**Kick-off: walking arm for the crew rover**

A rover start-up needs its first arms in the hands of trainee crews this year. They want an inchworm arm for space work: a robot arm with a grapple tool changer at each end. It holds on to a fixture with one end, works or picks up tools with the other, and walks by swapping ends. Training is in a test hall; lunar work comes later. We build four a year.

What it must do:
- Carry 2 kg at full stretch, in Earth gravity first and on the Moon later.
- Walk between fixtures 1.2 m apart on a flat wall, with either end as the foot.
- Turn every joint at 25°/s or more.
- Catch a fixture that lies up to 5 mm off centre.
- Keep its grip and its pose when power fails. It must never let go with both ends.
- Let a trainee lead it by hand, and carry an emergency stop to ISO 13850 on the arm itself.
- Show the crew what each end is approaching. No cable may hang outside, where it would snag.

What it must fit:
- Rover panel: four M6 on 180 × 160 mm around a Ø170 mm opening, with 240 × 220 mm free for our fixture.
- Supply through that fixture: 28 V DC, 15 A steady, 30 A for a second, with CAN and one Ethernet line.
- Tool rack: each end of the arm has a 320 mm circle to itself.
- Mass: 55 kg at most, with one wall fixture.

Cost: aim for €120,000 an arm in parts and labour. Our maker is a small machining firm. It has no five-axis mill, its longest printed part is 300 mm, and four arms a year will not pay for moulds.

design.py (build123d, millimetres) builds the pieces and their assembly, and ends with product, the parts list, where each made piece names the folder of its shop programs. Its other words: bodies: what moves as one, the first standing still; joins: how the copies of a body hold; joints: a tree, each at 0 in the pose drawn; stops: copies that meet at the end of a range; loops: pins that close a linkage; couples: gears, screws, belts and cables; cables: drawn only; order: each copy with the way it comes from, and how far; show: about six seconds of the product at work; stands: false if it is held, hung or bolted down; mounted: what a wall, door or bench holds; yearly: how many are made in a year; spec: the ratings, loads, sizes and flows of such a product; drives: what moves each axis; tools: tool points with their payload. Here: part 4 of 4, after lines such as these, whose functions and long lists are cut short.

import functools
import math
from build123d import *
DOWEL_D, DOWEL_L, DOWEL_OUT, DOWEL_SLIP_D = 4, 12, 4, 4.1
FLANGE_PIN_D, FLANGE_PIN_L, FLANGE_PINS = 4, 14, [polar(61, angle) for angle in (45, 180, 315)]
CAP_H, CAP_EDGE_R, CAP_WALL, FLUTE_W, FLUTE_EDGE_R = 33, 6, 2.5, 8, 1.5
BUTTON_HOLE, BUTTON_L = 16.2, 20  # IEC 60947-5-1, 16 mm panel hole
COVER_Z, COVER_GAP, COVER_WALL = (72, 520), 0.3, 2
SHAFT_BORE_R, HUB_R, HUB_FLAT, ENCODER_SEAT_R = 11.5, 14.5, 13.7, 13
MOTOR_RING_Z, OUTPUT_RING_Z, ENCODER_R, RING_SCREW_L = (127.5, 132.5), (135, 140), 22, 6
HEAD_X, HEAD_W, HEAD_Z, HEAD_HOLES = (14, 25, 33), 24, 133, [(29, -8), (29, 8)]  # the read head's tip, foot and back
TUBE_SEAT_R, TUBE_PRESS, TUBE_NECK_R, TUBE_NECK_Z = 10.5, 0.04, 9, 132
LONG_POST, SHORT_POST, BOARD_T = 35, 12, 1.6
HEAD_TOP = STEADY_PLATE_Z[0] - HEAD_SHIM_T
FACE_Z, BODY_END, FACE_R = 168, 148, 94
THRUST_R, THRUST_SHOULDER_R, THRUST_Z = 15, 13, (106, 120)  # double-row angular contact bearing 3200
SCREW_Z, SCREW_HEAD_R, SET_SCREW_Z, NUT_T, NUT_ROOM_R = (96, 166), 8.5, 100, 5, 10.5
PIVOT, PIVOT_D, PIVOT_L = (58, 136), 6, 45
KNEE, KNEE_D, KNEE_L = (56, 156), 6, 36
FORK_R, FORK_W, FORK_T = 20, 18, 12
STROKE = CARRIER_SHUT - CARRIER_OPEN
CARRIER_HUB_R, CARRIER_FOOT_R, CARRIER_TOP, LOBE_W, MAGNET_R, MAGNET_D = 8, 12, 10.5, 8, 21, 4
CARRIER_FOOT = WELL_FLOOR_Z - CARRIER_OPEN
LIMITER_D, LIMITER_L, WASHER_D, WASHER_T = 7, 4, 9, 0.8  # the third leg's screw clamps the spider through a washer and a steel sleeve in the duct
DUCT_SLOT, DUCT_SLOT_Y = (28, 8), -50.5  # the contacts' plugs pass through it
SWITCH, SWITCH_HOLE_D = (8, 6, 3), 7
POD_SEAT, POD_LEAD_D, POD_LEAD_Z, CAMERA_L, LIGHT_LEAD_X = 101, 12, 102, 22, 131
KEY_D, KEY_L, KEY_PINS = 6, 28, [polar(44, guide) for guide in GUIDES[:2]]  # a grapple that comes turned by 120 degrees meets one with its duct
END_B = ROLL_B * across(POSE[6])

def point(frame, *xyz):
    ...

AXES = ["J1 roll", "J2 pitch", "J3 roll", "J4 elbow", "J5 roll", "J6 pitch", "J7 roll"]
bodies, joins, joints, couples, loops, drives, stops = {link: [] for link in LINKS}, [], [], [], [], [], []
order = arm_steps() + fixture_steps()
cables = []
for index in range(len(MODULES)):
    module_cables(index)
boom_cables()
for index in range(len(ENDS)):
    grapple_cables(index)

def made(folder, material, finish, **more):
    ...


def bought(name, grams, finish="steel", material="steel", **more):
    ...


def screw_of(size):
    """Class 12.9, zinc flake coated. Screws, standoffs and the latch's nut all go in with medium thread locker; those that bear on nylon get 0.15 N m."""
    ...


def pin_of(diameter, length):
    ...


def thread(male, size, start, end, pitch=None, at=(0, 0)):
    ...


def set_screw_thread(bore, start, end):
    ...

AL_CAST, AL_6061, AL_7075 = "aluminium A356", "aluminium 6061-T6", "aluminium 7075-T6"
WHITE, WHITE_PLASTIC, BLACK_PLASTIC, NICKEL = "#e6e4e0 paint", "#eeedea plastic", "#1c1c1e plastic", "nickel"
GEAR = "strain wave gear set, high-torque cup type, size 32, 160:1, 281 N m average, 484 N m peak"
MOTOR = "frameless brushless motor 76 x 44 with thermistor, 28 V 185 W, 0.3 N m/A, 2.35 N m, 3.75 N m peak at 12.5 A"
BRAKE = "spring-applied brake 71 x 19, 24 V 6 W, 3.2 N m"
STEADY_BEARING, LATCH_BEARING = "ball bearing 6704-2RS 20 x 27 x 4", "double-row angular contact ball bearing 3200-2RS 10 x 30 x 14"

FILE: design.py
ROLLER_BEARING, MOTOR_BEARING = "crossed roller bearing RB6013 60 x 90 x 13", "ball bearing 6806-2RS 30 x 42 x 7"
GEARMOTOR = "right-angle planetary gear motor 32 mm with rear hexagon, 24 V 40 W, 120 rpm idle, 2.7 N m, 3.9 N m at 2.6 A"
STOP, GUIDE = "emergency stop switch 16 mm, 2 NC, red mushroom head, rear socket", "push button 16 mm, 1 NO, mushroom head, rear socket"

product = {
    "name": "Inchworm space robot arm with two grapple tool changers",
    "yearly": 4,
    "pieces": {
        "Wall plate": made("wall_plate", AL_6061, "aluminium"),
        "Fixture ring": made("fixture_ring", AL_7075, NICKEL),
        "Strike plate": made("strike_plate", "stainless steel 420", "stainless steel"),
        "Contact board": made("contact_board", "FR4", "green plastic"),
        "Joint housing": made("joint_housing", AL_CAST, WHITE),
        "Cap ring": made("cap_ring", AL_6061, WHITE),
        "Black cap ring": made("cap_ring", AL_6061, "#1c1c1e paint"),
        "White cap": made("cap", "PA12", WHITE_PLASTIC),
        "Black cap": made("cap", "PA12", BLACK_PLASTIC),
        "Stop cap": made("stop_cap", "PA12", "#f5c400 plastic"),  # ISO 13850: yellow behind the red button
        "Boom": made("boom", AL_CAST, WHITE),
        "Drilled boom": made("drilled_boom", AL_CAST, WHITE),
        "Boom cover": made("boom_cover", "PA12", WHITE_PLASTIC),
        "Short boom cover": made("short_boom_cover", "PA12", WHITE_PLASTIC),
        "Gear housing": made("gear_housing", AL_7075, WHITE),
        "Bearing clamp": made("bearing_clamp", AL_7075, NICKEL),
        "Output flange": made("output_flange", AL_7075, WHITE),
        "Bearing retainer": made("bearing_retainer", AL_7075, "aluminium"),
        "Motor housing": made("motor_housing", AL_7075, "aluminium"),
        "Motor shaft": made("motor_shaft", "titanium grade 2", "titanium grade 2"),
        "Motor shield": made("motor_shield", AL_7075, "aluminium"),
        "Cable tube": made("cable_tube", AL_6061, "aluminium"),
        "Steady plate": made("steady_plate", AL_6061, "aluminium"),

        "Head shim": made("head_shim", "aluminium 5052-H32", "aluminium"),
        "Drive board": made("drive_board", "FR4", "green plastic"),
        "Latch board": made("latch_board", "FR4", "green plastic"),
        "Grapple body": made("grapple_body", AL_6061, "aluminium"),
        "Latch frame": made("latch_frame", AL_7075, "black anodised aluminium"),
        "Latch screw": made("latch_screw", "stainless steel 303", "stainless steel", threads=[thread(True, 10, THRUST_Z[1], SCREW_Z[1])]),
        "Motor mount": made("motor_mount", AL_7075, "aluminium"),
        "Latch carrier": made("latch_carrier", "phosphor bronze", "phosphor bronze", threads=[thread(False, 10, CARRIER_FOOT, CARRIER_TOP)]),
        "Toggle link": made("toggle_link", "stainless steel 420", "stainless steel"),
        "Link sleeve": made("link_sleeve", "stainless steel 420", "stainless steel"),
        "Claw": made("claw", "stainless steel 420", "stainless steel"),
        "Claw bracket": made("claw_bracket", AL_7075, NICKEL),
        "Rim cover": made("rim_cover", "PA12", BLACK_PLASTIC),
        "Face shim": made("face_shim", "aluminium 5052-H32", "aluminium"),
        "Face ring": made("face_ring", AL_7075, NICKEL),
        "Contact spider": made("contact_spider", AL_7075, NICKEL),
        "Cable duct": made("cable_duct", "PA12", BLACK_PLASTIC),
        "Contact boss": made("contact_boss", AL_7075, NICKEL),
        "Contact insert": made("contact_insert", "acetal (POM)", BLACK_PLASTIC),
        "White right pod": made("right_pod", "PA12", WHITE_PLASTIC),
        "White left pod": made("left_pod", "PA12", WHITE_PLASTIC),
        "White fin": made("fin", "PA12", WHITE_PLASTIC),
        "Black right pod": made("right_pod", "PA12", BLACK_PLASTIC),
        "Black left pod": made("left_pod", "PA12", BLACK_PLASTIC),
        "Black fin": made("fin", "PA12", BLACK_PLASTIC),
        "Flexspline": bought(GEAR, 130),
        "Circular spline": bought(GEAR, 300),
        "Wave generator": bought(GEAR, 225),
        "Stator": bought(MOTOR, 630, "copper"),
        "Rotor": bought(MOTOR, 210, "blackened steel"),
        "Brake": bought(BRAKE, 320, "blackened steel"),
        "Brake disc": bought(BRAKE, 40),
        "Output bearing outer ring": bought(ROLLER_BEARING, 165),
        "Output bearing inner ring": bought(ROLLER_BEARING, 135),
        "Motor bearing outer ring": bought(MOTOR_BEARING, 14),
        "Motor bearing inner ring": bought(MOTOR_BEARING, 10),
        "Latch bearing outer ring": bought(LATCH_BEARING, 32),
        "Latch bearing inner ring": bought(LATCH_BEARING, 18),
        "Steady bearing outer ring": bought(STEADY_BEARING, 3.3),
        "Steady bearing inner ring": bought(STEADY_BEARING, 2.6),
        "Disc springs": bought("stack of 8 disc springs EN 16983 23 x 12.2 x 1.5, in 4 pairs, free length 14", 28, material="spring steel"),
        "Keeper pin": bought("slotted spring pin ISO 8752, 4 x 16", 1, material="spring steel"),
        "Heat pad": bought("self-adhesive thermal gap pad 14 x 48 x 2.5, 3 W/m K", 4, "grey rubber", "silicone"),  # drawn squeezed
        "Bearing shim": bought("bearing shim ring 37 x 42 x 1", 2.3),  # a pack, made up to 0.03 mm of end float, drawn as one ring
        "Lip seal": bought("radial lip seal 70 x 80 x 5", 8, "black rubber", "rubber FKM"),
        "Shaft seal": bought("rotary quad ring seal AS568-020, 21.95 x 1.78", 0.3, "black rubber", "rubber FKM"),
        "Encoder head": bought("double-sided magnetic encoder read head, SPI, 3.3 V", 8, "green plastic", "FR4",
                               threads=[thread(False, 3, HEAD_Z + BOARD_T, HEAD_TOP, at=hole) for hole in HEAD_HOLES]),
        "Motor encoder ring": bought("magnetic encoder ring 26 x 44 x 5, 17 bit", 17, "blackened steel", threads=[set_screw_thread(ENCODER_SEAT_R, *MOTOR_RING_Z)]),
        "Output encoder ring": bought("magnetic encoder ring 21 x 44 x 5, 19 bit absolute", 20, "blackened steel", threads=[set_screw_thread(TUBE_SEAT_R, *OUTPUT_RING_Z)]),
        "Torque gauges": bought("ring of eight shear strain gauges on foil, full bridge", 1, "#c8862a plastic", "FR4"),
        "Torque amplifier": bought("strain gauge amplifier ring, 3.3 V", 3, "green plastic", "FR4"),
        "Long standoff": bought("hexagon standoff M3 x 35, male and female", 3, "aluminium", AL_6061,
                                threads=[thread(True, 3, -10, 0), thread(False, 3, LONG_POST - 7, LONG_POST)]),
        "Short standoff": bought("hexagon standoff M3 x 12, male and female", 1, "aluminium", AL_6061,
                                 threads=[thread(True, 3, -6, 0), thread(False, 3, SHORT_POST - 7, SHORT_POST)]),
        "Power socket": bought("XT30 board connector with keyed plug, 15 A, 30 A peak", 2, "yellow plastic", "PA6"),
        "Data socket": bought("JST ZH 8-pin board connector with keyed plug", 1, "white plastic", "PA6"),
        "Motor socket": bought("MR30 3-pin board connector with keyed plug, 15 A", 3, "yellow plastic", "PA6"),
        "Sensor socket": bought("PicoBlade 6-pin board connector with keyed plug", 0.5, "white plastic", "PA6"),
        "Small socket": bought("PicoBlade 3-pin board connector with keyed plug", 0.3, "white plastic", "PA6"),
        "Pair socket": bought("PicoBlade 2-pin board connector with keyed plug", 0.2, "white plastic", "PA6"),
        "Load socket": bought("PicoBlade 4-pin board connector with keyed plug", 0.4, "white plastic", "PA6"),
        "Wide socket": bought("PicoBlade 8-pin board connector with keyed plug", 0.7, "white plastic", "PA6"),
        "Contact socket": bought("JST ZH 7-pin board connector with keyed plug", 0.9, "white plastic", "PA6"),
        "Base socket": bought("Micro-Fit 16-pin board connector, 28 V 34 A on four pins a pole, and data", 5, "black plastic", "PA6"),
        "Grommet": bought("split four-hole cable grommet for a 19 mm hole", 2, "black rubber", "silicone"),
        **{f"{name} lead bush": bought(f"cable bush for a {hole} mm hole", grams, "black rubber", "silicone")
           for name, hole, grams in (("Pod", POD_LEAD_D, 0.2), ("Contact", "{} x {}".format(*DUCT_SLOT), 0.4), ("Switch", SWITCH_HOLE_D, 0.3))},
        "Stop switch": bought(STOP, 18, "black plastic", "PA6", threads=[thread(True, 16, -CAP_WALL - BUTTON_L, 0, 1)]),
        "Stop button": bought(STOP, 6, "#e0301a plastic", "PA6"),
        "Guide switch": bought(GUIDE, 12, "black plastic", "PA6", threads=[thread(True, 16, -COVER_WALL - BUTTON_L, 0, 1)]),
        "Guide button": bought(GUIDE, 3, "#f060a0 plastic", "PA6"),
        "Button nut": bought("ring nut M16 x 1 for a panel switch", 2, "black plastic", "PA6", threads=[thread(False, 16, -3, 0, 1)]),
        "Button plug": bought("JST PH 4-pin keyed plug", 0.3, "white plastic", "PA6"),
        "Latch motor": bought(GEARMOTOR, 360),
        "Latch motor shaft": bought(GEARMOTOR, 8),
        "Latch switch": bought("potted reed switch 8 x 6 x 3, 1 NO, closes at 6 mT, opens at 4 mT", 1, "black plastic", "PA6"),
        "Seating sensor": bought("optical proximity sensor 10 x 13 x 5, 3.3 V", 1, "#12a5a8 plastic", "PC"),
        "Contact pins": bought("spring pin connector, 27 gilded pins, 5 A each, 2.3 mm stroke", 9, "gold", "brass C360"),
        "Camera": bought("camera module 25 mm with lens and rear plug, multidrop single-pair Ethernet, 12 V 1.5 W", 22, "black plastic", AL_6061),
        "Ring light": bought("LED ring light with diffuser, 12 V 1 W", 10, "white plastic", "PC"),  # its diffuser is trimmed to the pod
        "Magnet": {"bought": "MAGNET 4x12"},
        "Duct sleeve": bought(f"compression limiter {LIMITER_D} x 4.3 x {LIMITER_L}", 0.8, material="stainless steel 420"),
        "Duct washer": {"bought": "ISO7089 M4"},
        "Bearing nut": {"bought": "ISO4035 M10"},
        "Set screw": {"bought": "ISO4026 M5x5"},
        "Ring screw": {"bought": "ISO4026 M3x6"},
        **dict.fromkeys(("Module dowel", "Link dowel", "Boom dowel"),
                        bought(f"heavy-duty coiled spring pin ISO 8748, {FLANGE_PIN_D} x {FLANGE_PIN_L}", 1, material="spring steel")),
        **dict.fromkeys(("Face dowel", "Frame dowel", "Bracket dowel"), pin_of(DOWEL_D, DOWEL_L)),
        "Fork pin": pin_of(KNEE_D, FORK_W),
        "Knee pin": pin_of(KNEE_D, KNEE_L),
        "Pivot pin": pin_of(PIVOT_D, PIVOT_L),
        "Key pin": pin_of(KEY_D, KEY_L),
        **dict.fromkeys(("Contact board screw", "Head screw"), {"bought": "ISO7380 M3x8"}),
        **dict.fromkeys(("Module screw", "Link screw", "Boom screw"), screw_of("M4x12")),
        **dict.fromkeys(("Bracket screw", "Foot screw"), screw_of("M5x16")),
        **dict.fromkeys(("Pod screw", "Plate screw"), screw_of("M3x12")),
        **dict.fromkeys(("Strike screw", "Cover screw"), screw_of("M3x10")),
        **dict.fromkeys(("Brake screw", "Insert screw"), screw_of("M3x25")),
        **dict.fromkeys(("Face screw", "Mount screw"), screw_of("M5x25")),
        "Cap screw": screw_of("M3x16"),
        "Board screw": screw_of("M3x6"),
        "Panel screw": screw_of("M3x8"),
        "Clamp screw": screw_of("M4x8"),
        "Motor screw": screw_of("M4x30"),
        "Grapple screw": screw_of("M4x16"),
        "Fixture screw": screw_of("M6x20"),
        "Flexspline screw": screw_of("M8x25"),
        "Rim screw": screw_of("M3x20"),
        "Spider screw": screw_of("M4x30"),
        "Duct screw": screw_of("M4x40"),
    },
    "bodies": bodies,
    "joins": joins,
    "joints": joints,  # no hard stops: the controller keeps the ranges, and the links off each other and the wall; led by hand, the elbow stays within 75 degrees of straight
    "stops": stops,
    "loops": loops,
    "couples": couples,
    "drives": drives,
    "tools": [{"on": "Face ring-2", "at": point(END_B, 0, 0, FACE_Z), "payload_kg": 2}],
    # Rails: 28 V from the rover, by the base socket, the contact board's fuse and switch, the contact pins and latch board A, then from board to board
    #   in the red and the black wire to end B. The controller keeps the sum to 15 A, and 30 A for a second; both main fuses are 15 A, time-lag.
    #   12 V 1 A and 3.3 V 1 A come from converters on each board.
    # The grey cable carries CAN, the cameras' Ethernet pair, both stop channels, and an interlock core from each latch to the other;
    #   these two cross in boom A's cable. Only CAN and Ethernet go on to the contact pins; the power pins and a fixture's lands are dead while they lie bare.
    #   A TVS array guards CAN at each socket by which it leaves a drive or latch board.
    # The Ethernet pair is one line without branches: it runs out to each camera's plug and back, and ends in 100 ohms on each latch board.
    #   On a fixture a relay leads it on instead, through the contact pins, to the 100 ohms of the rover's port.
    # Drive board: motor, 7.8 A and 12.5 A peak, on three half bridges with shunt amplifiers by J5; brake, 0.25 A, on low-side switches by J6;
    #   encoder head on SPI by J7; torque amplifier and thermistor on analogue inputs by J8 and J10; stop and guide buttons, each on its own plug, by J9.
    # Latch board: contact pins by J2 and J4; latch motor, 2.6 A peak, on an H-bridge by J5; cameras by J6 and J7; ring lights by J8 and J9;
    #   seating sensors by J10 to J12; latch switches by J13 and J14.
    # The stop button, on joint 5's board, opens both channels. Either alone cuts all gate drivers and both latch motors, and drops the brakes.
    # A latch opens only while the far board drives its interlock core high, which that does while its own latch is shut, seated on an anchor and not told to open.
    #   An open core, lead or pin, or a dead board, keeps it shut. The latch screws lock themselves.
    "cables": cables,
    "order": order,
    "show": [
        {"move": dict(zip(AXES, (-20, 3, 28, 19, 112, 54, 40))), "seconds": 4},
        {"move": dict(zip(AXES, (-20, -1, 17, 25, 110, 39, 42))), "seconds": 1},
        {"move": {"latch B": round(STROKE, 2)}, "seconds": 7.2},
        {"move": dict(zip(AXES, (-60, 50, -30, -15, 40, 5, -30))), "seconds": 2.6},
    ],
    "stands": False,
    "mounted": ["Wall plate-1"],
    "spec": {"grams": 48000, "volts": 28},
}
